We have two lab customers lined up for a six-legged walking research robot, and I expect to build about two a year, each to order. They study posture and gait, so they want thirty driven joints, five in each leg. It has to walk upright with its feet under the body, and also with the legs spread and the feet at least 430 mm apart across the body. Upright, it must clear 200 mm under the body, walk through a 450 mm gap and stay under 480 mm in overall height.

It carries 2 kg of the customer's sensors on top. Ready to walk, without those sensors, it should weigh 10 kg, because one person lifts it in and out of the test area. Power is 14.8 V, which suits the chargers the labs own. I want 20 minutes of walking from one charge and a battery that changes without tools. They run it on dry, level floors, so no sealing. Somebody walks beside it, so it needs a stop button they can hit from above. The stop must cut every motor but leave the onboard computer running, or they lose their data.

Students will break legs. Any one leg should come off on a bench without opening the body or touching the other five. Aim for 25,000 euros in bought parts and shop work per robot. The motors will eat most of that, so the rest has to be cheap to make in ones and twos.

## Design

**1. What a foot and a joint must carry**

At 10 kg plus 2 kg of sensors, a tripod's lone foot bears half the weight, 12 × 9.81 / 2 = 59 N. The weights added up later come to about 11.2 kg, so the structure is sized for 65 N.

Foot placing lowers the lone foot's share. Walking upright, the middle legs roll 7° outward and the end legs 7° inward. The highest load then falls on a front foot, an estimated 60 N. It lands 36 mm from the ankle axis, which asks 60 × 0.036 = 2.2 N m.

**2. One servo for all thirty joints**

Each joint gets the same bought bus servo: 10 N m at stall on 14.8 V, 153 g, with gears, encoder and driver inside. I take a fifth of stall, 2 N m, as its lasting rating. Separate motors and gearboxes would mean designing and building gear units for two robots a year. Smaller servos for yaw and roll would save mass but add a second spare and second brackets. The cost aim decides for one type.

**3. Yaw first, so the leg can trail**

From the body, the joints are yaw, roll and three parallel pitch joints. Yaw turns 90° each way, so upright the legs trail straight back. If they pointed sideways with the feet underneath, the middle knees would stand 101 mm outside the hips and the robot would be over 520 mm wide. Trailing, it is about 395 mm wide while walking.

The hips sit 147 mm from the centreline. The side frame's outer face is at 71.5 mm, and the hip mount with its cable clip reaches 72.5 mm inboard of the yaw axis, which leaves 3 mm. Along the body the hips are 250 mm apart. In the standing pose a middle ankle is 167 mm behind its hip, so it stays 83 mm short of the next one, axis to axis.

**4. Links as short as the servos allow**

- The femur is two servos tail to tail, 108 mm between axes. Each half is 47.5 mm of case, 0.5 mm of gap, a 4 mm nut plate or the same space, and a 2 mm web.
- The tibia is 91 mm: a 37 mm fork and a 54 mm end frame.
- The tarsus is 141 mm from ankle to sole.

Forks are 3 mm 5052 because their arms stand free. A full 10 N m stall through one arm gives 10,000 / 336 mm³ = 30 MPa beside its 17 mm window. End frames and hip brackets are 2 mm, as the servo's lugs back them. Milled links would be stiffer, but these 54 brackets come from only three flat patterns.

Each pitch joint has a second support, an idler disc on a 6 × 13 × 5 bearing at the servo's back. Three M2.5 class 10.9 screws drive the fork by grip. At 0.9 N m each gives about 1,800 N, so at friction 0.1 they hold 3 × 1,800 × 0.1 × 0.011 = 5.9 N m. A stall can slip them, so the controller must limit each servo's torque to less than that, and the joint's zero is checked after any overload.

**5. Keeping the foot's thrust off the yaw shaft**

The yaw servo hangs under the deck with its disc down. The thrust could go into the belly plate, but its 3 mm arms would bend nearly 1 mm under 65 N. Instead it passes from the disc through an acetal washer into the servo case, the 4 mm hip mount and the deck, whose arms the servo and the hip cap stiffen over their outer two thirds. The washer bears 65 N on 75 mm², 0.9 MPa. It is 19 mm across and lies inside the circle of screws.

Below, a 5.97 mm steel pin in a plastic bush takes side load only. It has 1 mm of float at each end of the bush.

The roll joint hangs on its output disc alone. At the end of a stride the front foot's 60 N acts 69 mm beyond that disc, a tilting moment of 4 N m. Roll and yaw servos will wear, and it isn't shown that the roll servo's bearings take this moment. It has to be checked against the maker's permitted shaft load; if it is too much, the roll joint needs a bearing of its own. A second support at the back would need an arm round the servo, and the hip brackets above and below would limit its swing.

**6. A body in two layers**

Two 3 mm plates stand 106 mm apart over all, on two side frames and four cross frames of 6 mm 6061. A folded shell 600 mm long would put six hip positions at the mercy of its bends. Flat plates take them from one cut and reamed seats.

The computer, power board and converter lie below; the battery, USB hub, bus adapters and inertial unit lie above. One layer would be lower but longer, and the height limit has room for two.

The 8 Ah pack slides in at the nose and down a 30° ramp. One strap holds it and a ribbon draws it out. The opening is 38 mm high for a 32 mm pack.

**7. Power, stop and leads**

Walking takes an estimated 10 A and the computer about 2 A. The servos allow the pack only 16 V, 4.0 V a cell or about 80% charge, and a fifth stays in to spare the cells. With 6 Ah it would last 0.3 h, or 18 minutes. With 8 Ah it lasts (0.8 − 0.2) × 8 / 12 = 0.4 h. A 30 A fuse protects the pack. Each servo has its own supply pair and a 3 A self-resetting fuse.

The stop button stands on the carrying handle. It opens a relay and a transistor switch in series. The computer is fed ahead of both and keeps running.

Each leg has one 12-wire loom: five supply pairs and one data pair. It parts at a plug by the hip. A clip and ties hold it, so no pull reaches a servo's plug.

**8. How the pieces are made**

- Deck, belly plate, frames, electronics tray, hip caps, nut plates and stop panel: laser-cut 6061, then drilled, reamed or tapped where needed. Edge threads ask for 6 mm frames.
- Forks, end frames, hip brackets and battery tray: laser-cut and bent 5052, with inside radii equal to the thickness. The bracket webs' pilot seats are reamed after bending.
- Handle and hip mounts: milled 6061.
- Idler discs, caps and yaw pivots: turned 6061. Pivot pins: turned 303 stainless.
- Shanks and stop mount: printed PETG. A 6 mm steel pin runs through the shank's 9 mm neck. Even with all 65 N sideways, 46 mm from the root of the neck, the pin sees 2,990 / 21.2 = 141 MPa.
- Feet: moulded natural rubber. Thrust washers: laser-cut acetal. Battery pad, pull ribbon and tag: laser-cut foam and fabric.
- Power board: FR4, etched and soldered.
- Bought: servos, bearings, bushes, pack, computer, converter, USB hub, bus adapters, inertial unit, button, connectors and fasteners.

**9. Assembly and service**

1. Address and centre the servos.
2. Press the bushes into the belly plate; screw on cross frames, then side frames.
3. Fit the lower units, plug in their leads, and add the two trays.
4. Fit the deck with its dowels, handle and stop button.
5. Build each leg on the bench, choosing a thrust washer to fill the measured gap.
6. Slide the leg in from the side until its mount meets the deck's dowels. Add the pin from below and the hip cap, then join the plug.
7. Slide in the pack, strap it, fit the fuse and join the pack's plug.

A leg comes off by seven screws and one plug.

**10. Check against the brief**

- Thirty driven joints, 14.8 V: met, but the labs' chargers must stop at 16 V, not at the 16.8 V usual for such a pack. Can they be set so?
- Mass 10 kg: missed. The body with the yaw servos is about 5.9 kg and the rest of each leg 0.89 kg, 11.2 kg in all; the servos alone are 4.6 kg. Lighter yaw and roll servos would each have to save 1,200 / 12 = 100 g of their 153 g, which is no cheap cure. Can the one person lift 11.2 kg?
- 2 kg payload: missed for lasting walking. The front leg's 2.2 N m is 8% over the lasting rating with the sensors centred, and more if they sit forward. The robot must walk 30 mm higher on straighter legs, 454 mm over the button, with the front and middle feet 30 mm from their ankles: at most 60 × 0.030 = 1.8 N m. The legs must then roll 6° instead of 7°, or a front foot stands 34 mm beside its roll axis and asks 2.0 N m there. At the end of a stride the front femur joint still holds 60 × (0.069 − 0.037) = 1.9 N m, so the payload has to be tested. Standing with raked shins, most feet sit well behind their hips, so a front foot bears more than its even share, an estimated 28 N. At 108 mm that asks 3.0 N m of the front knees, so that pose is for short stands. The deck has no holes of its own for sensors; they are clamped or strapped to its ribs.
- 200 mm under the body: 239 mm at the pivot screws as drawn. With the rubber feet and higher poses asked for below, standing leaves 204 mm before the joints sag, to be measured with the 2 kg on. If they sag more than 4 mm, the pose must rise further.
- 450 mm gap: met, about 395 mm.
- Height under 480 mm: met, 424 mm over the button as drawn and 454 mm in the higher walk.
- Spread feet 430 mm apart: met, about 480 mm between contacts. It walks on four feet; an even share of 32 N at 60 mm asks 1.9 N m. That is barely under the lasting rating, so uneven sharing has to be worked out as well as tested; if it asks more, the feet must come in towards 430 mm and the body rise about 30 mm, since at the drawn height that alone would load the middle knees as much. With feet 200 mm outside the hips it is 32 × 0.132 = 4.2 N m, for short runs only.
- 20 minutes: met by calculation; 0.6 × 8 / 12 = 0.4 h makes 24 minutes, to be tested.
- Battery without tools: met.
- Stop button hit from above: met, it is the robot's highest point.
- Stop cuts motors, computer stays on: provided for in the circuit, to be tested on the first board. There are no brakes, so the body sinks and can trap fingers or toes. Rubber feet under the belly plate must keep a 50 mm gap below the pivot screws; with the higher walk, 239 + 30 − 50 = 219 mm stays clear, and the standing pose must rise 15 mm to keep 239 + 15 − 50 = 204 mm.
- One leg off alone: met.
- Dry floors: met, without seals.
- 25,000 euros: not costed; prices for the servos, the other bought parts and the shop work are needed before release. One servo type and the shared flat and bent brackets serve it.

The model that follows still lacks the higher walk and stand and the rubber feet. Shins near upright would ease the knees, but a knee that swings back about 80° then puts its foot into the next leg's ankle servo. The poses and the controller's limits for them have to be worked out together. The poses, their limits and the rubber feet must be in, the roll bearings checked and the cost worked out, and I need your answers on the mass and the chargers, before I release it.

design.py (build123d, millimetres) builds the pieces and their assembly, and ends with product, the parts list, where each made piece names the folder of its shop programs. Its other words: bodies: what moves as one, the first standing still; joins: how the copies of a body hold; joints: a tree, each at 0 in the pose drawn; flexible: thin and springy; stops: copies that meet at the end of a range; cables: drawn only; order: each copy with the way it comes from, and how far; show: about six seconds of the product at work; carries: the load of its use; yearly: how many are made in a year; spec: the ratings, loads, sizes and flows of such a product; drives: what moves each axis; balances: it walks, flies, swims or balances. Part 1 of 3:

FILE: design.py
"""Six-legged research robot with five bus servos in each leg, standing upright with its nose at -x."""

import math

from build123d import *


# ---------------------------------------------------------------- bus servo (output along z, tail along +x)
SERVO_NOSE = 15  # case ahead of the output axis
SERVO_TAIL = 47.5  # case behind it, without the lugs
SERVO_W = 35
SERVO_CORNER = 4
LUG_FACE = 18.2  # from the middle of the case
LUG_T = 5
LUG_R = 2.8
LUG_Y = 17.3
LUG_X = (-4, 18, 40)
TAIL_LUG = (47.3, 13)
LUG_DEPTH = 6.5
NUT_AF, NUT_T, NUT_SUNK, NUT_PLAY = 5, 2, 1.5, 0.1  # M2.5 nuts, captive in slots of the side lugs
PAD_FACE = 21.2  # raised middle of front and back
PAD_W = 26.8
PAD_END = 43
SEAM_Z = 11
SINK_X, SINK_Z = 33, 2  # motor's heat sink, bare in both sides and in the front
SINK_PATCH = (14, 12)
SINK_OVAL = (20, 8)
PORT_X, PORT_Y = 29, 14.6  # two bus sockets in the back corners
PORT_FLOOR, PORT_MOUTH = -6, -12
PLUG, PIN_PITCH = (12.4, 3.9, 9.5), 2.5  # Molex 5264, four pins
DISC_D, DISC_T = 28, 3.2
DISC_FACE = 24.8
DISC_CIRCLE = 22  # Dynamixel output disc: eight M2.5 on 22, pilot 10
PILOT_D, PILOT_H = 10, 1.8
SHAFT_D, SHAFT_L = 8, 10
DISC_WASHER_D, END_PLAY = 16, 0.05  # the servo's own washer, which runs clear of the disc

# ---------------------------------------------------------------- idler on the servo's back
BEARING_BORE, BEARING_D, BEARING_W = 6, 13, 5  # 686
RING_D = 8  # shoulders on the inner ring
IDLER_HUB_D = 16
IDLER_LIP, IDLER_LIP_D = 0.8, 11.5
IDLER_SEAT_D = BEARING_D - 0.01
CAP_D, CAP_T = 9.8, 1.5
CAP_STEP = IDLER_LIP + 0.1
CAP_SPIGOT_D, CAP_SPIGOT_L = BEARING_BORE - 0.01, 6.3
CAP_HOLE = 3.2
IDLER_KEY, KEY_PLAY = 2, 0.1  # a raised flat, which the fork's prongs turn until the holes line up
BEARING_SEAT = IDLER_LIP + BEARING_W - DISC_FACE
LEAD_IN = 0.3

# ---------------------------------------------------------------- bent brackets (web toward +x, flanges across z)
SHEET, FORK_T = 2, 3  # each is bent to an inside radius of its thickness
BEND_R = SHEET
BRACKET_PLAY = 0.2  # over the servo; the screws draw the flanges in
CLEAR_M25, CLEAR_M3, CLEAR_M4 = 2.7, 3.4, 4.5
SUNK_HEAD_D, SUNK_BY = 5.6, 0.1  # ISO 10642 M2.5
FIT_M25 = 2.6  # jig-drilled: keeps the yaw pivot on the servo's axis
PILOT_HOLE, PILOT_SEAT = PILOT_D + 0.3, PILOT_D + 0.03  # as cut in a fork's flanges, and reamed in the webs
LIP_CHAMFER = 0.8  # leads the flanges over the servo
DOWEL_D, DOWEL_L = 3, 8  # two locate and clock each joint of two webs, each shank and each hip mount
DOWEL_TIGHT, DOWEL_SLIP, DOWEL_CLEAR = DOWEL_D - 0.02, DOWEL_D + 0.03, DOWEL_D + 0.3
NUT_PLATE_T = 4
FORK_L, FORK_W = 37, 29
FORK_HALF, FRAME_HALF = DISC_FACE + BRACKET_PLAY / 2, LUG_FACE + BRACKET_PLAY / 2
FORK_PRONG, FORK_FLARE = 3.5, 32
FORK_WINDOWS = ((17.2, 4.4, 10), (23.8, 3.4, 17))  # place, length, width
END_L, END_W = 54, 35
END_EDGE = PAD_END + 0.5
HIP_WEB = 24
HIP_EDGE = PAD_W / 2 + 0.3
HIP_SPAN = (-14, 22)

# ---------------------------------------------------------------- links
COXA = DISC_FACE + FORK_L
FEMUR = 2 * END_L
TIBIA = FORK_L + END_L
SHANK_ROWS = ((0, 37, 27, 4), (15, 33, 24, 4), (35, 22, 17, 4), (54, 12.5, 11.5, 4), (68, 9.4, 9.4, 4), (80, 9, 9, 4))  # place, width, depth, corner
SHANK_L = SHANK_ROWS[-1][0]
SHANK_PANEL = ((10, 9.8), (50, 4.8), 23)  # sunk triangle: floor at its base and tip, width
PIN_D, PIN_L, PIN_OUT = 6, 60, 17  # steel core of the shank's neck, on which the foot sits
PIN_HOLE = PIN_D + 0.2
INSERT_D, INSERT_L = 3.5, 5.7
FOOT_L, FOOT_TOP_D = 24, 12
SOLE_R, SOLE_EDGE = 6.5, 4
FOOT_HOLE = PIN_D + 0.1
TARSUS = FORK_L + SHANK_L + FOOT_L
PIVOT_T, PIVOT_PILOT = 4, 5.5  # hub under the roll servo
PIVOT_BORE, PIVOT_DEEP = 6, 3.5  # the pin's whole end bears on this bore's flat floor
PIVOT_D, PIVOT_HEAD, PIVOT_FLOAT = PIVOT_BORE - 0.03, (12, 1.5), 1  # the pin takes side loads only, and floats endwise in its bush
# The foot's thrust goes from the yaw disc through a fitted washer into the servo's case, past the shaft and its bearings.
# Each washer is picked from 0.3 to 0.5 thick, in steps of 0.05, to fill the gap with the disc drawn outward.
# It lies inside the disc's circle of holes, clear of the screws' tips.
THRUST_BORE, THRUST_D, THRUST_T = DISC_WASHER_D + 0.3, DISC_CIRCLE - 3, round(DISC_FACE - DISC_T - PAD_FACE, 2)
BUSH_BORE, BUSH_D, BUSH_FLANGE, BUSH_T = 6, 8, 12, 1

# ---------------------------------------------------------------- body
HIP_X, HIP_Y = 250, 147
STATIONS = (-HIP_X, 0, HIP_X)
PLATE, FRAME_T = 3, 6
DECK_Z, BODY_DEPTH = 350, 106
BELLY_Z = DECK_Z - BODY_DEPTH
FLOOR_Z = BELLY_Z + PLATE
FRAME_H = BODY_DEPTH - 2 * PLATE
HIP_MOUNT_T = 4  # between deck and yaw servo: with it the plug's wires have 6.7 mm to turn in
YAW_Z = DECK_Z - PLATE - HIP_MOUNT_T - LUG_FACE
ROLL_Z = YAW_Z - DISC_FACE - HIP_WEB
PIVOT_FLOOR = PIVOT_DEEP - PIVOT_T - HIP_WEB  # from the roll axis
PIVOT_L = ROLL_Z + PIVOT_FLOOR - BELLY_Z + BUSH_T + PIVOT_FLOAT
NOSE_X, NOSE_Y = 300, 42
WAIST_Y, WAIST_R = 78, 12
TAB_HALF, TAB_ROOT, TAB_KNEE, TAB_END, TAB_CORNER = 22.5, 39, 122, 164, 7
TIP_R = 18  # round ends of the belly plate's arms
BAY_X, BAY_L, BAY_W, BAY_RIB = 152, 248, 92, 21  # crosses in deck and belly plate
WINDOW_R = 3
HIP_CAP = (-15.5, 51, 41, 6)  # from, to, width, corner
HIP_CAP_HOLE = 9
HIP_MOUNT_START, TONGUE_W = -11, 10  # the mount stays on its yaw servo; its tongue carries the loom's clip and leads it in between two dowels
TRACK_DEEP, TRACK_R, TRACK_PLAY = PAD_FACE - LUG_FACE + 0.1, 2.5, 0.3  # room for the servo's back
WIRE_GAP = (13.6, 9)  # in each side of the mount, over the servo's sockets
YAW_SET = 0.3  # a yaw servo and its mount shift so far under the deck, to line up with the bush
DOWEL_SLOT = DOWEL_D + 2 * YAW_SET
HIP_DOWEL_X, HIP_DOWEL_OUT = 47, 3.5  # they stand out under the deck
HIP_DOWELS = [(HIP_DOWEL_X, s * (TONGUE_W + DOWEL_SLOT) / 2) for s in (-1, 1)]
GROMMET_HOLE, GROMMET_BORE, GROMMET_D, GROMMET_LIP = 5, 3.4, 8, 1  # stop button's leads, under the handle's foot
INSIDE_Y = 65.5
SIDE_Y = INSIDE_Y + FRAME_T / 2
CROSS_X = (-280, -22, 22, 280)
SIDE_L = 2 * CROSS_X[-1] + FRAME_T
SIDE_BAYS = ((86, 114), (213, 122))  # middle, length
SIDE_RAILS, SIDE_RIB = (11, 9), 8  # bottom, top
SIDE_MIDDLE_W = 30
RAIL_SCREWS = (*CROSS_X, -213, -125, 125, 213)
TAP_RUNOUT = 2
CROSS_SCREWS = (18, 76)  # heights above the belly plate
TENON_X, TENON_L, TENON_PLAY = 148, 20, 0.4
POST, CROSSBAR = 7, 6
SHELF_H = 60
EAR_Y = 44
CROSS_TOP_Y, CROSS_FOOT_Y, TRAY_SCREW_Y = 51, 40, 39
TAG_AT = (INSIDE_Y - POST / 2, 64)
TAG_W, TAG_T, TAG_PATH = 13, 1, ((0, 0), (-14, -30), (-42, -53))
TRAY_X = (CROSS_X[2] + CROSS_X[3]) / 2
TRAY_L, TRAY_W = CROSS_X[3] - CROSS_X[2] + 2 * FRAME_T, 86
TRAY_Z = FLOOR_Z + SHELF_H + SHEET
HANDLE_SPAN, HANDLE_H, HANDLE_W, HANDLE_R = 106, 33, 27, 22
HANDLE_LEG, HANDLE_TOP = 8, 6
HANDLE_FOOT_Y = (HANDLE_SPAN - HANDLE_LEG) / 2
HANDLE_FEET = [(x, s * HANDLE_FOOT_Y) for x in (-8, 3) for s in (-1, 1)]  # ahead of the leads' groove
HANDLE_THREAD = 8.5
GROOVE_W, GROOVE_DEEP = 2.5, 4  # in the handle's rear face: the stop button's leads are potted in it
GROOVE_MOUTH = (20, 6.5)  # length and depth where it opens into the pocket under the button
GROOVE_Z, GROOVE_R = HANDLE_H - HANDLE_TOP / 2, HANDLE_R - HANDLE_TOP / 2
POCKET_DEEP = (HANDLE_TOP + GROOVE_W) / 2  # blind: the grip's underside stays closed
LEAD_HOLE = (HANDLE_W / 2 - GROMMET_HOLE / 2, -HANDLE_FOOT_Y)
POCKET_D = 21
MOUNT_W, MOUNT_L, MOUNT_H, PANEL_T = 26, 38, 10, 4  # a riser on the handle, and the button's panel on it
MOUNT_ROOM, MOUNT_SCREW_Y = 22.5, 14.5
STOP_D, STOP_DEEP, STOP_TAB = 16, 13, 4  # 16 mm panel button
STOP_HOLE, STOP_KEYWAY = 16.2, (1.7, 9.8)  # IEC 60947-5-1 hole D16, and its keyway's width and reach
STOP_LUG, STOP_NUT = (1.5, 9.6, 2.5), (19, 2.5)  # the lug takes the twist of a release; the nut's flats and height
STOP_TAB_Y, STOP_TAB_W = 3, 2.8
STOP_COLLAR, STOP_HEAD, STOP_TRAVEL, STOP_STEM = (20, 13), (30, 10), 4, 13
STOP_Z = DECK_Z + HANDLE_H + MOUNT_H + PANEL_T

# ---------------------------------------------------------------- what the body carries
PACK, PACK_X = (150, 70, 32), -173
WELL_DEPTH, WELL_END = 14, PACK_X + PACK[0] / 2 + 3  # the pack lies between a ramp and a step of its tray
RAMP_X, RAMP_ANGLE = -271, 30  # upper edge and slope
RAMP_RUN = WELL_DEPTH / math.tan(math.radians(RAMP_ANGLE))
GUIDE_L, GUIDE_H, GUIDE_Y, GUIDE_CORNER = 80, 12, PACK[1] / 2 + 2, 3  # flanges beside the pack
LEAD_WAY = (-56, 22, 52, 26)  # a window each side of the fuse: place along and across, length, width
FUSE_HOLDER, FUSE_X, FUSE_SCREW_X = (40, 14, 20), -53, 14  # behind the pack, under the deck's open window
FUSE_BODY, FUSE_BLADE, FUSE_BLADE_X = (19.1, 5.1, 12.3), (5.2, 0.65, 6.5), 4.65  # ATO blade fuse, ISO 8820-3
RIBBON, RIBBON_OUT, RIBBON_Y = (96, 14, 1), 36, 18  # draws the pack up the ramp and out of the nose
XT60_PLUG, XT60_SOCKET, XT60_NOSE = (16, 8, 16), (16, 8, 8), (13.5, 5.5, 7.5)
XT60_AT = (-293, 12, -20)  # where the pack's leads part, under the deck's nose
BALANCE_PLUG, BALANCE_AT = (14.8, 5.7, 7.5), (-248, -15, 11)  # JST XH, five pins
FOAM_T = 2
STRAP_W, STRAP_T = 16, 1  # lengthwise round pack and tray; it is opened at the nose
STRAP_WAY, STRAP_SLOT_H = STRAP_W + 4, 5  # it lies in a notch of the ramp and passes under the step
STRAP_ENDS = (PACK_X - PACK[0] / 2 + 4, PACK_X + PACK[0] / 2 - 2)
PC, PC_X, PC_RISE = (111, 115, 36), -216, 8
PC_SCREWS = [(x, y) for x in (-45, 45) for y in (-52, 52)]
PC_USB, PC_JACK = ((17, 11), (17, 20)), (-36, 15)
BOARD, BOARD_X, BOARD_RISE = (120, 114, 1.6), -92, 8
STANDOFF_AF = 5.5
BOARD_SCREWS = [(x, y) for x in (-55, 55) for y in (-53, 53)]
OUTLET_X, OUTLET_Y, BUS_Y = (-37, -12, 13), 49, 26.5  # front, middle and rear legs, and their adapters' inlets
PACK_INLET, PACK_PITCH, PACK_PIN_D = (38, 24), 7.2, 4.5  # XT60
PC_OUTLET, PC_PITCH, PC_PIN_D = (43, -50), 3.96, 1.7  # JST VH
STOP_INLET = (31, -50)
MONITOR, MONITOR_RISE, MONITOR_PITCH = (43.2, 17.8, 1.6), 2.5, 2.54  # Arduino Nano
MONITOR_AT = (OUTLET_X[0] + PIN_PITCH / 2, -9)  # its socket faces aft over the board's flat middle, with 36 mm free
MONITOR_USB, MONITOR_MOUTH = (10, 7.7, 4), 24.1
CONVERTER, CONVERTER_X = (60, 112, 28), 190
CONVERTER_SCREWS = [(x, y) for x in (-22, 22) for y in (-52, 52)]
IMU, IMU_X, IMU_SCREW_Y = (25, 36, 11), 46, 14
ADAPTER, ADAPTER_X, ADAPTER_Y, ADAPTER_SCREW_X = (48, 18, 15), 140, (-27, 0, 27), 12
HUB, HUB_X, HUB_SCREW_Y = (40, 84, 16), 252, 34
HUB_PORTS = (-27, -9, 9, 27)
USB_SHELL, USB_GRIP = (12, 4.5, 9), (15, 8, 18)  # USB type A
MICRO_SHELL, MICRO_GRIP = (6.9, 1.8, 5), (10, 6, 12)  # USB micro B
MINI_SHELL, MINI_GRIP = (6.8, 3, 6.5), (11, 8, 18)  # USB mini B

# ---------------------------------------------------------------- sockets, and their plugs' noses and grips
LOOM_HEADER, HIP_SOCKET, LOOM_NOSE, LOOM_GRIP = (22.2, 7.4, 9.9), (18.9, 6.9, 16.9), (17.6, 5.6, 6.5), (18.9, 8.3, 7.5)  # Molex Micro-Fit 3.0, 12 ways
PAIR_SOCKET, PAIR_NOSE, PAIR_GRIP = (6.9, 6.9, 16.9), (3, 5.6, 6.5), (6.9, 8.3, 7.5)  # Molex Micro-Fit 3.0, 2 ways
BUS_HEADER, BUS_NOSE, BUS_GRIP = (9.9, 5.8, 7), (8.2, 4.1, 5), (9.8, 4.9, 2.8)  # JST XH, three pins
STOP_HEADER, STOP_NOSE, STOP_GRIP = (7.4, 5.8, 7), (5.7, 4.1, 5), (7.3, 4.9, 2.8)  # JST XH, two pins
PC_HEADER, PC_NOSE, PC_GRIP = (7.9, 8.5, 10.9), (6, 5.5, 7), (7.9, 8.5, 5.6)  # JST VH, two pins
LATCH, CATCH = (3.4, 1.2), 1.4  # a Micro-Fit plug's thumb latch, and the catch under it
HIP_SOCKET_AT, HIP_SOCKET_TILT = (-36, 53.5), 20  # its mouth, ahead of the hip and inboard of it: in the open beside the deck's tab
PAIR_AT = (-55, -18, -24)  # where the stop button's leads part, under the deck's open window

# ---------------------------------------------------------------- the legs' looms: each branch leaves at a clip or between two ties
CORE_D, BRANCH_D = 1.4, 3.4  # one wire, and one servo's four
LOOM_D, BOOT_D = (6.2, 5.9, 5.2), 7  # 12, 10 and 8 wires in their sleeve, and the boot from the hip's socket through the clip
CLIP_X, CLIP_W, CLIP_T, CLIP_SCREW, CLIP_END, CLIP_HOLE = 56, 10, 1.2, 11.5, 16.5, 4.4  # P-clip, inboard of the yaw axis
CLIP_Z = BOOT_D / 2 + CLIP_T
TIE_W, TIE_T, TIE_LOCK, TIE_TAIL = 2.5, 1, (5, 3.6, 4.7), 12
TIE_X, TIE_WIRES = 22.5, 5  # round the tarsus servo: from its axis, and the wires' place inboard of its middle
FEMUR_TIE_X, FEMUR_TIE_SPAN, FEMUR_LOOM_Z = 43.8, 37, -5  # round each servo's tail, between its lugs and its frame's screws

# ---------------------------------------------------------------- stance
SPLAY = 3  # coxa roll, feet outward
STANCE = ((24, 132), (103, 118), (89, 118))  # front, middle, rear: sole behind the yaw axis, slope of the tarsus
RANGES = {"yaw": 90, "roll": 90, "femur": 90, "tibia": 100, "tarsus": 100}  # each way from the leg straight out sideways

UP = (Align.CENTER, Align.CENTER, Align.MIN)
DOWN = (Align.CENTER, Align.CENTER, Align.MAX)


def on_disc(*angles):
    return [(DISC_CIRCLE / 2 * math.cos(math.radians(a)), DISC_CIRCLE / 2 * math.sin(math.radians(a))) for a in angles]


DISC_HOLES = on_disc(*range(0, 360, 45))
WEB_HOLES = on_disc(45, 135, 225, 315)
HIP_TIE_X = WEB_HOLES[0][0]  # the hip's ties go through the web holes of a frame on the roll servo's tail
ARM_HOLES = on_disc(-90, 0, 90)
WEB_DOWELS = on_disc(90, 270)
SHANK_DOWELS = on_disc(0, 180)
SIDE_LUGS = [(x, s * LUG_Y) for x in LUG_X for s in (-1, 1)]
TAIL_LUGS = [(TAIL_LUG[0], s * TAIL_LUG[1]) for s in (-1, 1)]
HIP_LUGS = [(LUG_Y, x) for x in LUG_X[:2]]
HIPS = [Plane((x, s * HIP_Y), x_dir=(0, -s, 0)).location for s in (-1, 1) for x in STATIONS]


# ================================================================ legs
def channel(web, half, edge, span, thickness=SHEET, dowels=()):
    """Sheet bent to a U: the web's outside at x = web, the flanges' insides at z = +-half, their ends at x = edge."""
    with BuildPart() as bent:
        with BuildSketch(Plane.XZ.offset(-span[0])) as section:
            with Locations((edge, 0)):
                Rectangle(web - edge, 2 * (half + thickness), align=(Align.MIN, Align.CENTER))
                Rectangle(web - thickness - edge, 2 * half, align=(Align.MIN, Align.CENTER), mode=Mode.SUBTRACT)
            fillet(section.vertices().group_by(Axis.X)[1], thickness)
            fillet(section.vertices().group_by(Axis.X)[-1], 2 * thickness)
        extrude(amount=span[0] - span[1])
        with BuildSketch(Plane.YZ.offset(web)):  # pilot and four screws of the output disc's pattern
            Circle(PILOT_SEAT / 2)
            with Locations(*WEB_HOLES):
                Circle(CLEAR_M25 / 2)
            for spot in dowels:
                with Locations(spot):
                    Circle(DOWEL_SLIP / 2)
        extrude(amount=-thickness, mode=Mode.SUBTRACT)
    return bent.part


def lips(half, edge):
    """The wedge that chamfers the inner edges of a channel's flanges."""
    with BuildPart() as wedge:
        with BuildSketch(Plane.XZ):
            Polygon((edge, -half - LIP_CHAMFER), (edge + LIP_CHAMFER, -half), (edge + LIP_CHAMFER, half), (edge, half + LIP_CHAMFER), align=None)
        extrude(amount=END_W, both=True)
    return wedge.part


def make_fork():
    flare = math.radians(FORK_FLARE)
    touch = (PILOT_HOLE / 2 * math.sin(flare), PILOT_HOLE / 2 * math.cos(flare))
    mouth = (-FORK_PRONG, touch[1] + (touch[0] + FORK_PRONG) * math.tan(flare))
    with BuildPart() as fork:
        add(channel(FORK_L, FORK_HALF, -FORK_PRONG, (-FORK_W / 2, FORK_W / 2), FORK_T, WEB_DOWELS))
        with BuildSketch():
            Circle(PILOT_HOLE / 2)  # the notch leads the disc's pilot in
            Polygon(touch, mouth, (mouth[0], -mouth[1]), (touch[0], -touch[1]), align=None)
            with Locations(*ARM_HOLES):
                Circle(CLEAR_M25 / 2)
            for x, length, width in FORK_WINDOWS:
                with Locations((x, 0)):
                    RectangleRounded(length, width, 1)
        extrude(amount=FORK_HALF + FORK_T, both=True, mode=Mode.SUBTRACT)
        fillet(fork.edges().filter_by(Axis.Z).group_by(Axis.X)[0], 2)
        add(lips(FORK_HALF, -FORK_PRONG), mode=Mode.SUBTRACT)
    return fork.part


def make_end_frame():
    with BuildPart() as frame:
        add(channel(END_L, FRAME_HALF, END_EDGE, (-END_W / 2, END_W / 2), dowels=WEB_DOWELS))
        fillet(frame.edges().filter_by(Axis.Z).group_by(Axis.X)[0], 2)
        add(lips(FRAME_HALF, END_EDGE), mode=Mode.SUBTRACT)
        with Locations(*TAIL_LUGS):
            Hole(CLEAR_M25 / 2)
    return frame.part


def make_hip_bracket():
    with BuildPart() as bracket:
        add(channel(HIP_WEB, FRAME_HALF, HIP_EDGE, HIP_SPAN))
        fillet(bracket.edges().filter_by(Axis.Z).group_by(Axis.X)[0], 2)
        add(lips(FRAME_HALF, HIP_EDGE), mode=Mode.SUBTRACT)
        with Locations(*HIP_LUGS):
            Hole(FIT_M25 / 2)
    return bracket.part


def make_nut_plate():
    with BuildPart() as plate:
        Cylinder(DISC_D / 2, NUT_PLATE_T, align=UP)
        Hole(PILOT_HOLE / 2)
        with Locations(*WEB_HOLES):
            Hole(2.5 / 2)
        with Locations(*WEB_DOWELS):
            Hole(DOWEL_TIGHT / 2)
    return plate.part


def make_idler_disc():
    with BuildPart() as disc:
        with Locations((0, 0, -IDLER_KEY)):
            Cylinder(DISC_D / 2, IDLER_KEY + DISC_T, align=UP)
        chamfer(disc.edges().filter_by(GeomType.CIRCLE).sort_by(Axis.Z)[0], LEAD_IN)
        Cylinder(IDLER_HUB_D / 2, IDLER_LIP + BEARING_W, align=UP)
        with Locations((0, 0, IDLER_LIP)):
            Cylinder(IDLER_SEAT_D / 2, BEARING_W, align=UP, mode=Mode.SUBTRACT)  # seat of the 686 bearing
        chamfer(disc.edges().filter_by(GeomType.CIRCLE).group_by(Axis.Z)[-1], LEAD_IN)
        Hole(IDLER_LIP_D / 2)
        with Locations((-FORK_PRONG - KEY_PLAY, 0, 0)):  # the fork's seat; what stays is the key
            Box(DISC_D, 2 * DISC_D, IDLER_KEY, align=(Align.MIN, Align.CENTER, Align.MAX), mode=Mode.SUBTRACT)
        with Locations(*ARM_HOLES):
            Hole(2.5 / 2)
    return disc.part


def make_idler_cap():
    with BuildPart() as cap:
        Cylinder(CAP_D / 2, CAP_T, align=UP)
        Cylinder(RING_D / 2, CAP_T + CAP_STEP, align=UP)
        Cylinder(CAP_SPIGOT_D / 2, CAP_T + CAP_STEP + CAP_SPIGOT_L, align=UP)
        rims = cap.edges().filter_by(GeomType.CIRCLE).sort_by(Axis.Z)
        chamfer([rims[0], rims[-1]], LEAD_IN)
        Hole(CAP_HOLE / 2)
    return cap.part


def make_yaw_pivot():
    with BuildPart() as pivot:
        Cylinder(DISC_D / 2, PIVOT_T, align=DOWN)
        Cylinder(PILOT_D / 2, PIVOT_PILOT, align=UP)
        with Locations((0, 0, -PIVOT_T)):
            Cylinder(PIVOT_BORE / 2, PIVOT_DEEP, align=UP, mode=Mode.SUBTRACT)
        rims = pivot.edges().filter_by(GeomType.CIRCLE).group_by(Axis.Z)
        chamfer([*rims[0], *rims[-1]], LEAD_IN)
        Hole(3 / 2)
        with Locations(*WEB_HOLES):
            Hole(2.5 / 2)
    return pivot.part


def make_pivot_pin():
    head_d, head_t = PIVOT_HEAD
    with BuildPart() as pin:
        Cylinder(head_d / 2, head_t, align=UP)
        Cylinder(PIVOT_D / 2, head_t + PIVOT_L, align=UP)
        rims = pin.edges().filter_by(GeomType.CIRCLE).sort_by(Axis.Z)
        chamfer([rims[0], rims[-1]], LEAD_IN)
        Hole(CAP_HOLE / 2)
    return pin.part


def make_thrust_washer():
    with BuildPart() as washer:
        Cylinder(THRUST_D / 2, THRUST_T, align=UP)
        Hole(THRUST_BORE / 2)
    return washer.part


def make_shank():
    (base_z, base_y), (tip_z, tip_y), panel_w = SHANK_PANEL
    slope = Vector(0, tip_y - base_y, tip_z - base_z)
    with BuildPart() as shank:
        for z, width, depth, corner in SHANK_ROWS:
            with BuildSketch(Plane.XY.offset(z)):
                RectangleRounded(width, depth, corner)
        loft()
        with Locations((0, 0, SHANK_L)):
            Cylinder(PIN_HOLE / 2, PIN_L - PIN_OUT, align=DOWN, mode=Mode.SUBTRACT)
        chamfer(shank.edges().group_by(Axis.Z)[-1].filter_by(GeomType.CIRCLE).sort_by(SortBy.RADIUS)[0], LEAD_IN)
        for s in (-1, 1):  # a sunk panel in each broad face
            with BuildSketch(Plane((0, s * base_y, base_z), x_dir=(-s, 0, 0), z_dir=(0, s * slope.Z, -slope.Y))) as panel:
                Polygon((-panel_w / 2, 0), (panel_w / 2, 0), (0, slope.length), align=None)
                fillet(panel.vertices(), 1.2)
            extrude(amount=6, mode=Mode.SUBTRACT)
        with Locations(*WEB_HOLES):
            Cylinder(INSERT_D / 2, INSERT_L + 1, align=UP, mode=Mode.SUBTRACT)
        with Locations(*SHANK_DOWELS):
            Cylinder(DOWEL_TIGHT / 2, DOWEL_L, align=UP, mode=Mode.SUBTRACT)
    return shank.part


def make_foot():
    widest = (SOLE_R + SOLE_EDGE, FOOT_L - SOLE_EDGE)
    with BuildPart() as foot:
        with BuildSketch(Plane.XZ):
            with BuildLine():
                Polyline((SOLE_R, FOOT_L), (0, FOOT_L), (0, PIN_OUT), (FOOT_HOLE / 2, PIN_OUT), (FOOT_HOLE / 2, 0), (FOOT_TOP_D / 2, 0), widest)
                RadiusArc(widest, (SOLE_R, FOOT_L), -SOLE_EDGE)
            make_face()
        revolve(axis=Axis.Z)
    return foot.part


# ================================================================ body
def cross_windows(length, height, rib):
    """Four triangles between two crossed ribs."""
    with BuildSketch() as windows:
        Rectangle(length, height)
        for s in (-1, 1):
            Rectangle(2 * length, rib, rotation=s * math.degrees(math.atan2(height, length)), mode=Mode.SUBTRACT)
        fillet(windows.vertices(), WINDOW_R)
    return windows.sketch


def body_plate(tab):
    """What deck and belly plate share. tab: the corners of a hip tab's end, from the hip's x."""
    side = []
    for x in STATIONS:
        side += [(x - TAB_ROOT, WAIST_Y), (x - TAB_HALF, TAB_KNEE), *[(x + u, v) for u, v in tab], (x + TAB_HALF, TAB_KNEE), (x + TAB_ROOT, WAIST_Y)]
    side[0], side[-1] = (-NOSE_X, NOSE_Y), (NOSE_X, NOSE_Y)
    with BuildSketch() as plate:
        Polygon(*[(x, -y) for x, y in side], *side[::-1], align=None)
        fillet([v for v in plate.vertices() if abs(v.Y) < WAIST_Y + 1], WAIST_R)
        with Locations((-BAY_X, 0), (BAY_X, 0)):
            add(cross_windows(BAY_L, BAY_W, BAY_RIB), mode=Mode.SUBTRACT)
        with Locations(*[(x, s * SIDE_Y) for x in RAIL_SCREWS for s in (-1, 1)]):
            Circle(CLEAR_M3 / 2, mode=Mode.SUBTRACT)
    return plate.sketch


def servo_pad():
    with BuildSketch() as pad:
        with Locations((-PAD_W / 2, 0)):
            Rectangle(PAD_END + PAD_W / 2, PAD_W, align=(Align.MIN, Align.CENTER))
        fillet(pad.vertices().group_by(Axis.X)[0], 10)
        fillet(pad.vertices().group_by(Axis.X)[-1], 2)
    return pad.sketch


def make_deck():
    end = [(-TAB_HALF, TAB_END - TAB_CORNER), (TAB_CORNER - TAB_HALF, TAB_END), (TAB_HALF - TAB_CORNER, TAB_END), (TAB_HALF, TAB_END - TAB_CORNER)]
    with BuildPart() as deck:
        with BuildSketch():
            add(body_plate(end))
            with Locations(*HIPS):
                with Locations(*SIDE_LUGS):
                    Circle(2.5 / 2 + YAW_SET, mode=Mode.SUBTRACT)
                with Locations(*HIP_DOWELS):
                    Circle(DOWEL_TIGHT / 2, mode=Mode.SUBTRACT)
            with Locations(*[(x, s * CROSS_TOP_Y) for x in CROSS_X for s in (-1, 1)]):
                Circle(CLEAR_M3 / 2, mode=Mode.SUBTRACT)
            with Locations(*HANDLE_FEET):
                Circle(CLEAR_M4 / 2, mode=Mode.SUBTRACT)
            with Locations(LEAD_HOLE):
                Circle(GROMMET_HOLE / 2, mode=Mode.SUBTRACT)
        extrude(amount=PLATE)
    return deck.part


UNIT_SCREWS = {name: [(x + u, v) for u, v in holes] for name, x, holes in (("computer", PC_X, PC_SCREWS), ("board", BOARD_X, BOARD_SCREWS), ("converter", CONVERTER_X, CONVERTER_SCREWS))}


def make_belly_plate():
    with BuildPart() as belly:
        with BuildSketch():
            add(body_plate([(-TIP_R, HIP_Y), (TIP_R, HIP_Y)]))
            with Locations(*HIPS):
                Circle(TIP_R)
                Circle(BUSH_D / 2, mode=Mode.SUBTRACT)  # seat of the 6 x 8 flanged bush
            with Locations(*[(x, s * CROSS_FOOT_Y) for x in CROSS_X for s in (-1, 1)], *sum(UNIT_SCREWS.values(), [])):
                Circle(CLEAR_M3 / 2, mode=Mode.SUBTRACT)
            with GridLocations(2 * TENON_X, 2 * SIDE_Y, 2, 2):
                Rectangle(TENON_L + TENON_PLAY, FRAME_T + TENON_PLAY, mode=Mode.SUBTRACT)
        extrude(amount=PLATE)
    return belly.part


def make_hip_cap():
    start, end, width, corner = HIP_CAP
    with BuildPart() as cap:
        with BuildSketch() as plan:
            with Locations((start, 0)):
                Rectangle(end - start, width, align=(Align.MIN, Align.CENTER))
            chamfer(plan.vertices(), corner)
            fillet(plan.vertices(), 2)
            Circle(HIP_CAP_HOLE / 2, mode=Mode.SUBTRACT)
            with Locations(*SIDE_LUGS):
                Circle(CLEAR_M25 / 2, mode=Mode.SUBTRACT)
            with Locations(*HIP_DOWELS):
                Circle((DOWEL_CLEAR + YAW_SET) / 2, mode=Mode.SUBTRACT)
        extrude(amount=SHEET)
    return cap.part


def hip_mount_outline():
    _, end, width, _ = HIP_CAP
    with BuildSketch() as outline:
        with Locations((HIP_MOUNT_START, 0)):
            Rectangle(end - HIP_MOUNT_START, width, align=(Align.MIN, Align.CENTER))
        with Locations((PORT_X, -width / 2), (PORT_X, width / 2)):
            Rectangle(WIRE_GAP[0], 2 * WIRE_GAP[1], mode=Mode.SUBTRACT)
        with Locations((HIP_DOWEL_X, 0)):
            Rectangle(TONGUE_W, TONGUE_W + 2 * DOWEL_SLOT, align=(Align.MIN, Align.CENTER), mode=Mode.SUBTRACT)
        fillet([v for v in outline.vertices() if abs(v.X - HIP_DOWEL_X) > 0.01], 1.5)
        with Locations(*HIP_DOWELS):
            Circle(DOWEL_SLOT / 2, mode=Mode.SUBTRACT)
        SlotCenterPoint((CLIP_X, 0), (CLIP_X + CLIP_SCREW, 0), TONGUE_W)
    return outline.sketch


def make_hip_mount():
    with BuildPart() as mount:
        extrude(hip_mount_outline(), HIP_MOUNT_T)
        with BuildSketch() as track:
            with Locations((PAD_END + TRACK_PLAY, 0)):
                Rectangle(2 * PAD_END, PAD_W + 2 * TRACK_PLAY, align=(Align.MAX, Align.CENTER))
            fillet(track.vertices(), TRACK_R)
        extrude(amount=TRACK_DEEP, mode=Mode.SUBTRACT)
        with Locations(*SIDE_LUGS):
            Hole(CLEAR_M25 / 2)
        with Locations(*[(x, y, HIP_MOUNT_T) for x, y in TAIL_LUGS]):
            CounterSinkHole(CLEAR_M25 / 2, SUNK_HEAD_D / 2 + SUNK_BY, counter_sink_angle=90)
        with Locations((CLIP_X + CLIP_SCREW, 0)):
            Hole(4 / 2)
    return mount.part


def side_frame_outline():
    height = FRAME_H - sum(SIDE_RAILS)
    middle = SIDE_RAILS[0] + height / 2
    with BuildSketch() as outline:
        Rectangle(SIDE_L, FRAME_H, align=(Align.CENTER, Align.MIN))
        with Locations((-TENON_X, 0), (TENON_X, 0)):
            Rectangle(TENON_L, PLATE - TENON_PLAY, align=(Align.CENTER, Align.MAX))
        for x, length in SIDE_BAYS:
            with Locations((-x, middle), (x, middle)):
                add(cross_windows(length, height, SIDE_RIB), mode=Mode.SUBTRACT)
        with Locations((0, middle)):
            RectangleRounded(SIDE_MIDDLE_W, height, WINDOW_R, mode=Mode.SUBTRACT)
    return outline.sketch


# Tapped holes in the frames' edges: mouth, way in, depth.
SIDE_TAPS = [((x, y, FRAME_T / 2), (0, way, 0), 9 if x in CROSS_X else 12) for x in RAIL_SCREWS for y, way in ((0, 1), (FRAME_H, -1))]
SIDE_HOLES = [(x, y) for x in CROSS_X for y in CROSS_SCREWS]
CROSS_TAPS = [
    tap
    for s in (-1, 1)
    for tap in (
        ((s * CROSS_TOP_Y, FRAME_H, FRAME_T / 2), (0, -1, 0), POST),
        ((s * TRAY_SCREW_Y, SHELF_H, FRAME_T / 2), (0, -1, 0), CROSSBAR),
        ((s * CROSS_FOOT_Y, 0, FRAME_T / 2), (0, 1, 0), POST),
        *[((s * INSIDE_Y, y, FRAME_T / 2), (-s, 0, 0), POST) for y in CROSS_SCREWS],
    )
] + [((*TAG_AT, 0), (0, 0, 1), FRAME_T)]


def make_side_frame():
    with BuildPart() as frame:
        extrude(side_frame_outline(), FRAME_T)
        with Locations(*SIDE_HOLES):
            Hole(CLEAR_M3 / 2)
        for mouth, way, depth in SIDE_TAPS:
            with Locations(Plane(mouth, z_dir=way)):
                Cylinder(3 / 2, depth, align=UP, mode=Mode.SUBTRACT)
                Cylinder(2.5 / 2, depth + TAP_RUNOUT, align=UP, mode=Mode.SUBTRACT)
    return frame.part


def cross_frame_outline():
    with BuildSketch() as outline:
        Rectangle(2 * INSIDE_Y, FRAME_H, align=(Align.CENTER, Align.MIN))
        for bottom, top in ((POST, SHELF_H - CROSSBAR), (SHELF_H, FRAME_H - POST)):
            with Locations((0, (bottom + top) / 2)):
                RectangleRounded(2 * (INSIDE_Y - POST), top - bottom, WINDOW_R, mode=Mode.SUBTRACT)
        with Locations((0, FRAME_H)):  # open at the top: the trays drop in, and the pack slides through
            Rectangle(2 * EAR_Y, 3 * POST, mode=Mode.SUBTRACT)
        fillet([v for v in outline.vertices() if abs(abs(v.X) - EAR_Y) < 0.01], 1.5)
    return outline.sketch


def make_cross_frame():
    with BuildPart() as frame:
        extrude(cross_frame_outline(), FRAME_T)
        for mouth, way, depth in CROSS_TAPS:
            with Locations(Plane(mouth, z_dir=way)):
                Cylinder(3 / 2, depth, align=UP, mode=Mode.SUBTRACT)
    return frame.part


TRAY_SCREWS = [(x - TRAY_X, s * TRAY_SCREW_Y) for x in CROSS_X[2:] for s in (-1, 1)]
FUSE_SCREWS = [(-FUSE_SCREW_X, 0), (FUSE_SCREW_X, 0)]
TRAY_UNIT_SCREWS = (
    [(IMU_X, s * IMU_SCREW_Y) for s in (-1, 1)]
    + [(ADAPTER_X + s * ADAPTER_SCREW_X, y) for y in ADAPTER_Y for s in (-1, 1)]
    + [(HUB_X, s * HUB_SCREW_Y) for s in (-1, 1)]
)


def tray_plan(windows, holes):
    """A shelf on two cross frames. windows: x, y, length, width."""
    with BuildSketch() as plan:
        RectangleRounded(TRAY_L, TRAY_W, WINDOW_R)
        for x, y, length, width in windows:
            with Locations((x, y)):
                RectangleRounded(length, width, min(width / 3, 5), mode=Mode.SUBTRACT)
        with Locations(*TRAY_SCREWS, *holes):
            Circle(CLEAR_M3 / 2, mode=Mode.SUBTRACT)
    return plan.sketch


def make_battery_tray():
    ramp, well, end = RAMP_X + TRAY_X, PACK_X + TRAY_X, WELL_END + TRAY_X
    shift = SHEET * math.tan(math.radians(RAMP_ANGLE / 2))
    upper = [(ramp, SHEET), (ramp + RAMP_RUN, SHEET - WELL_DEPTH), (end, SHEET - WELL_DEPTH), (end, SHEET)]
    lower = [(ramp - shift, 0), (ramp + RAMP_RUN - shift, -WELL_DEPTH), (end + SHEET, -WELL_DEPTH), (end + SHEET, 0)]
    with BuildPart() as tray:
        with BuildSketch(Plane.XZ) as section:
            Polygon((-TRAY_L / 2, 0), *lower, (TRAY_L / 2, 0), (TRAY_L / 2, SHEET), *upper[::-1], (-TRAY_L / 2, SHEET), align=None)
            for levels, radius in (((0, SHEET - WELL_DEPTH), BEND_R), ((SHEET, -WELL_DEPTH), BEND_R + SHEET)):
                fillet([v for v in section.vertices() if round(v.Y, 3) in levels and ramp - 1 < v.X < end + SHEET + 1], radius)
        extrude(amount=TRAY_W / 2, both=True)
        lead_ways = [(LEAD_WAY[0] + TRAY_X, s * LEAD_WAY[1], *LEAD_WAY[2:]) for s in (-1, 1)]
        plan = tray_plan([*lead_ways, (well, 0, 60, 44)], [(FUSE_X + TRAY_X + x, y) for x, y in FUSE_SCREWS])  # window under the pad
        extrude(plan, WELL_DEPTH + SHEET, both=True, mode=Mode.INTERSECT)
        for x, side, height in zip(STRAP_ENDS, (Align.MAX, Align.MIN), (WELL_DEPTH + SHEET, STRAP_SLOT_H)):
            with Locations((x + TRAY_X, 0, -WELL_DEPTH)):
                Box(TRAY_L / 2, STRAP_WAY, height, align=(side, Align.CENTER, Align.MIN), mode=Mode.SUBTRACT)
        with BuildSketch():  # the floor is cut back for the two guides and their bend reliefs
            with Locations((well, -TRAY_W / 2), (well, TRAY_W / 2)):
                Rectangle(GUIDE_L + 2 * SHEET, TRAY_W - 2 * (GUIDE_Y - BEND_R) + SHEET)
            with Locations((well, 0)):
                Rectangle(GUIDE_L, 2 * (GUIDE_Y - BEND_R), mode=Mode.SUBTRACT)
        extrude(amount=-WELL_DEPTH, mode=Mode.SUBTRACT)
        with BuildSketch(Plane.YZ.offset(well)) as guides:
            with Locations((0, -WELL_DEPTH)):
                Rectangle(2 * (GUIDE_Y + SHEET), GUIDE_H + SHEET, align=(Align.CENTER, Align.MIN))
            with Locations((0, SHEET - WELL_DEPTH)):
                Rectangle(2 * GUIDE_Y, GUIDE_H, align=(Align.CENTER, Align.MIN), mode=Mode.SUBTRACT)
            fillet(guides.vertices().group_by(Axis.Y)[1], BEND_R)
            fillet(guides.vertices().group_by(Axis.Y)[0], BEND_R + SHEET)
            Rectangle(2 * (GUIDE_Y - BEND_R), 3 * WELL_DEPTH, mode=Mode.SUBTRACT)
        extrude(amount=GUIDE_L / 2, both=True)
        fillet([e for e in tray.edges().filter_by(Axis.Y) if abs(e.center().Y) > GUIDE_Y and abs(e.center().Z - (GUIDE_H + SHEET - WELL_DEPTH)) < 0.01], GUIDE_CORNER)
    return tray.part


def make_electronics_tray():
    with BuildPart() as tray:
        extrude(tray_plan([(-64, 0, 40, 72), (48, 0, 54, 60)], [(x - TRAY_X, y) for x, y in TRAY_UNIT_SCREWS]), SHEET)  # lead way and window
    return tray.part


def make_battery_pad():
    with BuildPart() as pad:
        with BuildSketch():
            RectangleRounded(PACK[0] - 8, PACK[1] - 4, 5)
        extrude(amount=FOAM_T)
    return pad.part


def make_pull_ribbon():
    with BuildPart() as ribbon:
        with BuildSketch():
            RectangleRounded(*RIBBON[:2], 3)
        extrude(amount=RIBBON[2])
    return ribbon.part


def make_tag():
    with BuildPart() as tag:
        with BuildSketch():
            SlotArc(ThreePointArc(*TAG_PATH), TAG_W)
            Circle(CLEAR_M3 / 2, mode=Mode.SUBTRACT)
        extrude(amount=TAG_T)
    return tag.part


MOUNT_SCREWS = [(0, -MOUNT_SCREW_Y), (0, MOUNT_SCREW_Y)]


def make_handle():
    with BuildPart() as handle:
        with BuildSketch(Plane.YZ) as arch:
            Rectangle(HANDLE_SPAN, HANDLE_H, align=(Align.CENTER, Align.MIN))
            Rectangle(HANDLE_SPAN - 2 * HANDLE_LEG, HANDLE_H - HANDLE_TOP, align=(Align.CENTER, Align.MIN), mode=Mode.SUBTRACT)
            fillet(arch.vertices().group_by(Axis.Y)[1], HANDLE_R - HANDLE_TOP)
            fillet(arch.vertices().group_by(Axis.Y)[-1], HANDLE_R)
        extrude(amount=HANDLE_W / 2, both=True)
        with Locations(*HANDLE_FEET):
            Cylinder(4 / 2, HANDLE_THREAD, align=UP, mode=Mode.SUBTRACT)
            Cylinder(3.3 / 2, HANDLE_THREAD + TAP_RUNOUT, align=UP, mode=Mode.SUBTRACT)
        with Locations((0, 0, HANDLE_H)):
            Cylinder(POCKET_D / 2, POCKET_DEEP, align=DOWN, mode=Mode.SUBTRACT)
        with BuildSketch(Plane.YZ.offset(HANDLE_W / 2)):
            with BuildLine():
                FilletPolyline((0, GROOVE_Z), (-HANDLE_FOOT_Y, GROOVE_Z), (-HANDLE_FOOT_Y, 0), radius=GROOVE_R)
            trace(line_width=GROOVE_W)
        extrude(amount=-GROOVE_DEEP, mode=Mode.SUBTRACT)
        with BuildSketch(Plane.YZ.offset(HANDLE_W / 2)):
            with Locations((0, GROOVE_Z)):
                SlotCenterToCenter(GROOVE_MOUTH[0], GROOVE_W)
        extrude(amount=-GROOVE_MOUTH[1], mode=Mode.SUBTRACT)
        with Locations(*MOUNT_SCREWS):
            Hole(CLEAR_M3 / 2)
    return handle.part


def mount_outline(bore):
    with BuildSketch() as outline:
        SlotOverall(MOUNT_L, MOUNT_W, rotation=90)
        Circle(bore / 2, mode=Mode.SUBTRACT)
    return outline.sketch


def make_stop_mount():
    with BuildPart() as mount:
        extrude(mount_outline(MOUNT_ROOM), MOUNT_H)
        with Locations(*MOUNT_SCREWS):
            Hole(CLEAR_M3 / 2)
    return mount.part


def make_stop_panel():
    with BuildPart() as panel:
        extrude(mount_outline(STOP_HOLE), PANEL_T)
        Box(STOP_KEYWAY[1], STOP_KEYWAY[0], PANEL_T, align=(Align.MIN, Align.CENTER, Align.MIN), mode=Mode.SUBTRACT)
        with Locations(*MOUNT_SCREWS):
            Hole(3 / 2)
    return panel.part


def make_power_board():
    with BuildPart() as board:
        with BuildSketch():
            RectangleRounded(*BOARD[:2], WINDOW_R)
            with Locations(*BOARD_SCREWS):
                Circle(3.2 / 2, mode=Mode.SUBTRACT)
            for spot, pitch, d in ((PACK_INLET, PACK_PITCH, PACK_PIN_D), (PC_OUTLET, PC_PITCH, PC_PIN_D)):
                with Locations(spot), GridLocations(pitch, 0, 2, 1):
                    Circle(d / 2, mode=Mode.SUBTRACT)
        extrude(amount=BOARD[2])
    return board.part


# ================================================================ bought units
def make_servo_sink():
    with BuildPart() as sink:
        with Locations((SINK_X, 0, SINK_Z)):
            Box(SINK_PATCH[0], SERVO_W, SINK_PATCH[1])
        with BuildSketch(Plane.XY.offset(SINK_Z)):
            with Locations((SINK_X - 2, 0)):
                SlotOverall(*SINK_OVAL, rotation=90)
        extrude(amount=PAD_FACE - SINK_Z)
    return sink.part


def servo_plan(inset=0.0):
    with BuildSketch() as plan:
        with Locations((inset - SERVO_NOSE, 0)):
            Rectangle(SERVO_NOSE + SERVO_TAIL - 2 * inset, SERVO_W - 2 * inset, align=(Align.MIN, Align.CENTER))
        chamfer(plan.vertices().group_by(Axis.X)[0], SERVO_CORNER)
    return plan.sketch


def plug_plan(nose=PLUG):
    with BuildSketch() as plan:
        Rectangle(*nose[:2])
        chamfer(plan.vertices().group_by(Axis.Y)[0], 1)  # key
    return plan.sketch


PORTS = {s: Pos(PORT_X, s * PORT_Y, PORT_FLOOR) * Rot(180, 0, 90 + 90 * s) for s in (-1, 1)}

def make_servo_case():
    with BuildPart() as case:
        extrude(servo_plan(), LUG_FACE, both=True)
        for z in (-SEAM_Z, SEAM_Z):  # front, middle and back case
            extrude(Pos(0, 0, z) * (servo_plan() - servo_plan(0.3)), 0.2, both=True, mode=Mode.SUBTRACT)
        extrude(servo_pad(), PAD_FACE, both=True)
        with BuildSketch(Plane.XY.offset(-LUG_FACE), Plane.XY.offset(LUG_FACE - LUG_T)):  # lugs
            with Locations(*SIDE_LUGS, *TAIL_LUGS):
                Circle(LUG_R)
        extrude(amount=LUG_T)
        with Locations(Plane.XY.offset(LUG_FACE), -Plane.XY.offset(-LUG_FACE)):
            with Locations(*TAIL_LUGS):
                Cylinder(2.5 / 2, LUG_DEPTH, align=DOWN, mode=Mode.SUBTRACT)
            with Locations(*SIDE_LUGS):
                Cylinder(FIT_M25 / 2, LUG_DEPTH, align=DOWN, mode=Mode.SUBTRACT)
                with Locations((0, 0, -NUT_SUNK)):
                    Box(NUT_AF + NUT_PLAY, 1.2 * NUT_AF, NUT_T + NUT_PLAY, align=DOWN, mode=Mode.SUBTRACT)
        with Locations((0, 0, PAD_FACE)):
            Cylinder(DISC_WASHER_D / 2, THRUST_T - END_PLAY, align=UP)
        with Locations((0, 0, DISC_FACE)):
            Cylinder(SHAFT_D / 2 + 0.03, DISC_T + SHAFT_L + 0.1, align=DOWN, mode=Mode.SUBTRACT)
        with Locations((0, 0, BEARING_SEAT + 0.5)):  # room and seat for the idler
            Cylinder(IDLER_HUB_D / 2 + 0.4, 4, align=DOWN, mode=Mode.SUBTRACT)
            Cylinder(RING_D / 2, 0.5, align=DOWN)
        with Locations((0, 0, BEARING_SEAT)):
            Cylinder(BEARING_BORE / 2 + 0.01, CAP_SPIGOT_L - BEARING_W + 0.3, align=UP, mode=Mode.SUBTRACT)
            Cylinder(3 / 2, 10.5, align=UP, mode=Mode.SUBTRACT)
        for s, port in PORTS.items():
            with Locations((PORT_X, s * (PORT_Y + 2), PORT_MOUTH)):
                Box(PLUG[0] + 0.6, PLUG[1] + 4.4, PAD_FACE, align=DOWN, mode=Mode.SUBTRACT)
            extrude(port * plug_plan(), PLUG[2], mode=Mode.SUBTRACT)
        with Locations(*[(x, s * 9.5, -PAD_FACE) for x in (17, 39) for s in (-1, 1)]):  # sunk case screws
            Cylinder(2.3, 1.5, align=UP, mode=Mode.SUBTRACT)
        add(make_servo_sink(), mode=Mode.SUBTRACT)
    return case.part


def make_servo_disc():
    with BuildPart() as disc:
        with Locations((0, 0, DISC_FACE)):
            Cylinder(DISC_D / 2, DISC_T, align=DOWN)
            Cylinder(PILOT_D / 2, PILOT_H, align=UP)
            Cylinder(SHAFT_D / 2, DISC_T + SHAFT_L, align=DOWN)
        chamfer(disc.edges().sort_by(Axis.Z)[-1], LEAD_IN)
        with Locations(*DISC_HOLES):
            Hole(2.5 / 2)
        with BuildSketch(Plane.XY.offset(DISC_FACE + PILOT_H)):  # centre screw, sunk
            Circle(3.1)
            Circle(2.75, mode=Mode.SUBTRACT)
            RegularPolygon(1.25, 6, major_radius=False)
        extrude(amount=-1.5, mode=Mode.SUBTRACT)
    return disc.part


def make_bus_plug():
    with BuildPart() as plug:
        extrude(plug_plan(), PLUG[2])
    return plug.part


def make_socket(housing, nose, latched=False):
    with BuildPart() as half:
        Box(*housing, align=DOWN)
        extrude(plug_plan(nose), -nose[2], mode=Mode.SUBTRACT)
        if latched:
            with Locations((0, housing[1] / 2, -CATCH)):
                Box(CATCH, CATCH, CATCH, align=(Align.CENTER, Align.MIN, Align.MAX))
    return half.part


def make_plug(nose, grip, latched=False):
    with BuildPart() as plug:
        Box(*grip, align=UP)
        extrude(plug_plan(nose), -nose[2])
        if latched:  # the latch's hook is left out
            with Locations((0, grip[1] / 2, CATCH)):
                Box(LATCH[0], CATCH, CATCH, align=(Align.CENTER, Align.MIN, Align.MIN))
            with Locations((0, grip[1] / 2 + CATCH, grip[2])):
                Box(*LATCH, grip[2] + 3 * CATCH, align=(Align.CENTER, Align.MIN, Align.MAX))
    return plug.part


def make_cable_tie(width, depth, corner, loom_x, loom_d, lock_at, tail=0):
    """A band drawn tight round a chamfered block and the loom on its +y face. lock_at: where the lock stands, its y outward."""
    centre, radius = Vector(loom_x, (depth + loom_d) / 2), loom_d / 2
    edges = [Vector(s * (width / 2 - corner), depth / 2) for s in (-1, 1)]
    touch = [centre + (edge - centre).normalized().rotate(Axis.Z, s * math.degrees(math.acos(radius / (edge - centre).length))) * radius for s, edge in zip((-1, 1), edges)]
    with BuildPart() as tie:
        with BuildSketch() as held:
            Rectangle(width, depth)
            if corner:
                chamfer(held.vertices(), corner)
            with BuildLine():
                Polyline(touch[0], *edges, touch[1])
                RadiusArc(*touch, radius)
            make_face()
        extrude(offset(held.sketch, TIE_T, mode=Mode.PRIVATE), TIE_W / 2, both=True)
        extrude(held.sketch, TIE_W / 2, both=True, mode=Mode.SUBTRACT)
        with Locations(lock_at * Pos(0, TIE_T / 2)):
            Box(*TIE_LOCK, align=(Align.CENTER, Align.MIN, Align.CENTER))
            Box(TIE_T, TIE_LOCK[1] + tail, TIE_W, align=(Align.CENTER, Align.MIN, Align.CENTER))
    return tie.part


def make_tibia_tie():
    return make_cable_tie(2 * PAD_FACE, SERVO_W, PAD_FACE - LUG_FACE, TIE_WIRES, BRANCH_D, Pos(3 - LUG_FACE, -SERVO_W / 2) * Rot(0, 0, 180), TIE_TAIL)


def make_femur_tie():
    return make_cable_tie(FEMUR_TIE_SPAN, 2 * PAD_FACE, TIE_T, FEMUR_LOOM_Z, LOOM_D[2], Pos(-FEMUR_TIE_SPAN / 2, LUG_FACE / 2) * Rot(0, 0, 90))


def make_hip_tie():
    return make_cable_tie(2 * HIP_TIE_X - TIE_T, SHEET, 0, 0, LOOM_D[1], Pos(0, -SHEET / 2) * Rot(0, 0, 180))


def make_loom_clip():
    with BuildPart() as clip:
        with BuildSketch(Plane.XZ):
            Rectangle(CLIP_END, 2 * CLIP_T, align=(Align.MIN, Align.MIN))  # both legs, drawn shut
            with Locations((0, CLIP_Z)):
                Circle(CLIP_Z)
                Circle(BOOT_D / 2, mode=Mode.SUBTRACT)
        extrude(amount=CLIP_W / 2, both=True)
        fillet(clip.edges().filter_by(Axis.Z).group_by(Axis.X)[-1], 4)
        with Locations((CLIP_SCREW, 0)):
            Hole(CLIP_HOLE / 2)
    return clip.part


def make_stop_body():
    with BuildPart() as body:
        Cylinder(STOP_COLLAR[0] / 2, STOP_COLLAR[1], align=UP)
        fillet(body.edges().group_by(Axis.Z)[-1], 1.2)
        Cylinder(STOP_D / 2, STOP_DEEP, align=DOWN)
        Box(STOP_LUG[1], STOP_LUG[0], STOP_LUG[2], align=(Align.MIN, Align.CENTER, Align.MAX))
        with Locations((0, 0, STOP_COLLAR[1])):
            Cylinder(STOP_STEM / 2 + 0.1, 2 * STOP_TRAVEL + 2, align=DOWN, mode=Mode.SUBTRACT)
        with Locations((0, -STOP_TAB_Y, -STOP_DEEP), (0, STOP_TAB_Y, -STOP_DEEP)):
            Box(STOP_TAB_W, 0.5, STOP_TAB, align=DOWN)
    return body.part


def make_stop_head():
    with BuildPart() as head:
        with Locations((0, 0, STOP_COLLAR[1] + STOP_TRAVEL)):
            Cylinder(STOP_HEAD[0] / 2, STOP_HEAD[1], align=UP)
            fillet(head.edges().group_by(Axis.Z)[-1], 7)
            fillet(head.edges().group_by(Axis.Z)[0], 1.5)
            Cylinder(STOP_STEM / 2, 2 * STOP_TRAVEL + 1, align=DOWN)
    return head.part


def make_pack():
    with BuildPart() as pack:
        Box(*PACK, align=UP)
        fillet(pack.edges(), 3)
    return pack.part


def make_balance_plug():
    with BuildPart() as plug:
        Box(*BALANCE_PLUG, align=UP)
    return plug.part


def xt60_nose():
    with BuildSketch() as nose:
        Rectangle(*XT60_NOSE[:2])
        chamfer(nose.vertices().group_by(Axis.X)[0], 1.8)  # key
    return nose.sketch


def make_xt60_plug():
    with BuildPart() as plug:
        Box(*XT60_PLUG, align=UP)
        extrude(xt60_nose(), XT60_NOSE[2], mode=Mode.SUBTRACT)
    return plug.part


def make_xt60_socket():
    with BuildPart() as socket_half:
        Box(*XT60_SOCKET, align=DOWN)
        extrude(xt60_nose(), XT60_NOSE[2])
    return socket_half.part


def make_strap():
    top, seat, floor = FOAM_T + PACK[2] - WELL_DEPTH, FOAM_T - WELL_DEPTH, -WELL_DEPTH - SHEET
    front, rear = PACK_X - PACK[0] / 2, PACK_X + PACK[0] / 2
    with BuildPart() as strap:
        with BuildSketch(Plane.XZ):
            inner = Polygon((front, top), (front, seat), (STRAP_ENDS[0], floor), (STRAP_ENDS[1], floor), (rear, seat), (rear, top), align=None)
            offset(amount=STRAP_T)
            add(inner, mode=Mode.SUBTRACT)
        extrude(amount=STRAP_W / 2, both=True)
    return strap.part


def socket(x, y, z, way):
    """A socket's mouth in an end face, its z out of the unit."""
    return Plane((x, y, z), x_dir=(0, 1, 0), z_dir=(way, 0, 0)).location


PC_SOCKETS = [socket(-PC[0] / 2, y, z, -1) for y, z in PC_USB] + [socket(PC[0] / 2, -6, 24, 1)]
HUB_SOCKETS = [socket(-HUB[0] / 2, y, HUB[2] / 2, -1) for y in HUB_PORTS] + [socket(HUB[0] / 2, 0, HUB[2] / 2, 1)]
PC_JACK_AT = socket(-PC[0] / 2, *PC_JACK, -1)
ADAPTER_USB = socket(ADAPTER[0] / 2, 0, ADAPTER[2] / 2, 1)
ADAPTER_BUS = socket(PORT_FLOOR - PORT_MOUTH - ADAPTER[0] / 2, 0, ADAPTER[2] / 2, -1)
MONITOR_SOCKET = socket(MONITOR_MOUTH, 0, MONITOR_RISE + MONITOR[2] + MONITOR_USB[2] / 2, 1)
UNIT_THREAD = 6


def unit(size, corner, screws):
    """A boxed unit with M3 threads in its underside."""
    with BuildPart() as box:
        with BuildSketch():
            RectangleRounded(*size[:2], corner)
        extrude(amount=size[2])
        fillet(box.edges().group_by(Axis.Z)[-1], 1)
        with Locations(*screws):
            Cylinder(3 / 2, UNIT_THREAD + 1, align=UP, mode=Mode.SUBTRACT)
    return box.part


def make_computer():
    with BuildPart() as pc:
        add(unit(PC, 9, PC_SCREWS))
        with Locations(*PC_SOCKETS):
            Box(*USB_SHELL, align=DOWN, mode=Mode.SUBTRACT)
        with Locations(PC_JACK_AT):
            Cylinder(5.5 / 2, 9, align=DOWN, mode=Mode.SUBTRACT)
        with BuildSketch(Plane.YZ.offset(-PC[0] / 2)):
            for y, z, width, height in ((38, 13, 15, 5.5), (-4, 14, 14, 11), (-21, 12, 8, 5)):  # HDMI, network, display
                with Locations((y, z)):
                    Rectangle(width, height)
            with Locations((0, 29)):  # air outlet
                with GridLocations(15, 0, 6, 1):
                    RectangleRounded(12, 6, 1)
        extrude(amount=7, mode=Mode.SUBTRACT)
    return pc.part


def make_converter():
    with BuildPart() as converter:
        add(unit(CONVERTER, 3, CONVERTER_SCREWS))
        with Locations((0, 0, CONVERTER[2])):
            with GridLocations(0, 8, 1, 13):
                Box(CONVERTER[0], 4.5, 6, align=DOWN, mode=Mode.SUBTRACT)
    return converter.part


def make_hub():
    with BuildPart() as hub:
        add(unit(HUB, 3, [(0, -HUB_SCREW_Y), (0, HUB_SCREW_Y)]))
        with Locations(*HUB_SOCKETS):
            Box(*USB_SHELL, align=DOWN, mode=Mode.SUBTRACT)
    return hub.part


def make_adapter():
    with BuildPart() as adapter:
        add(unit(ADAPTER, 2, [(-ADAPTER_SCREW_X, 0), (ADAPTER_SCREW_X, 0)]))
        with Locations(ADAPTER_USB):
            Box(*MICRO_SHELL, align=DOWN, mode=Mode.SUBTRACT)
        extrude(ADAPTER_BUS * plug_plan(), PLUG[2], mode=Mode.SUBTRACT)
    return adapter.part
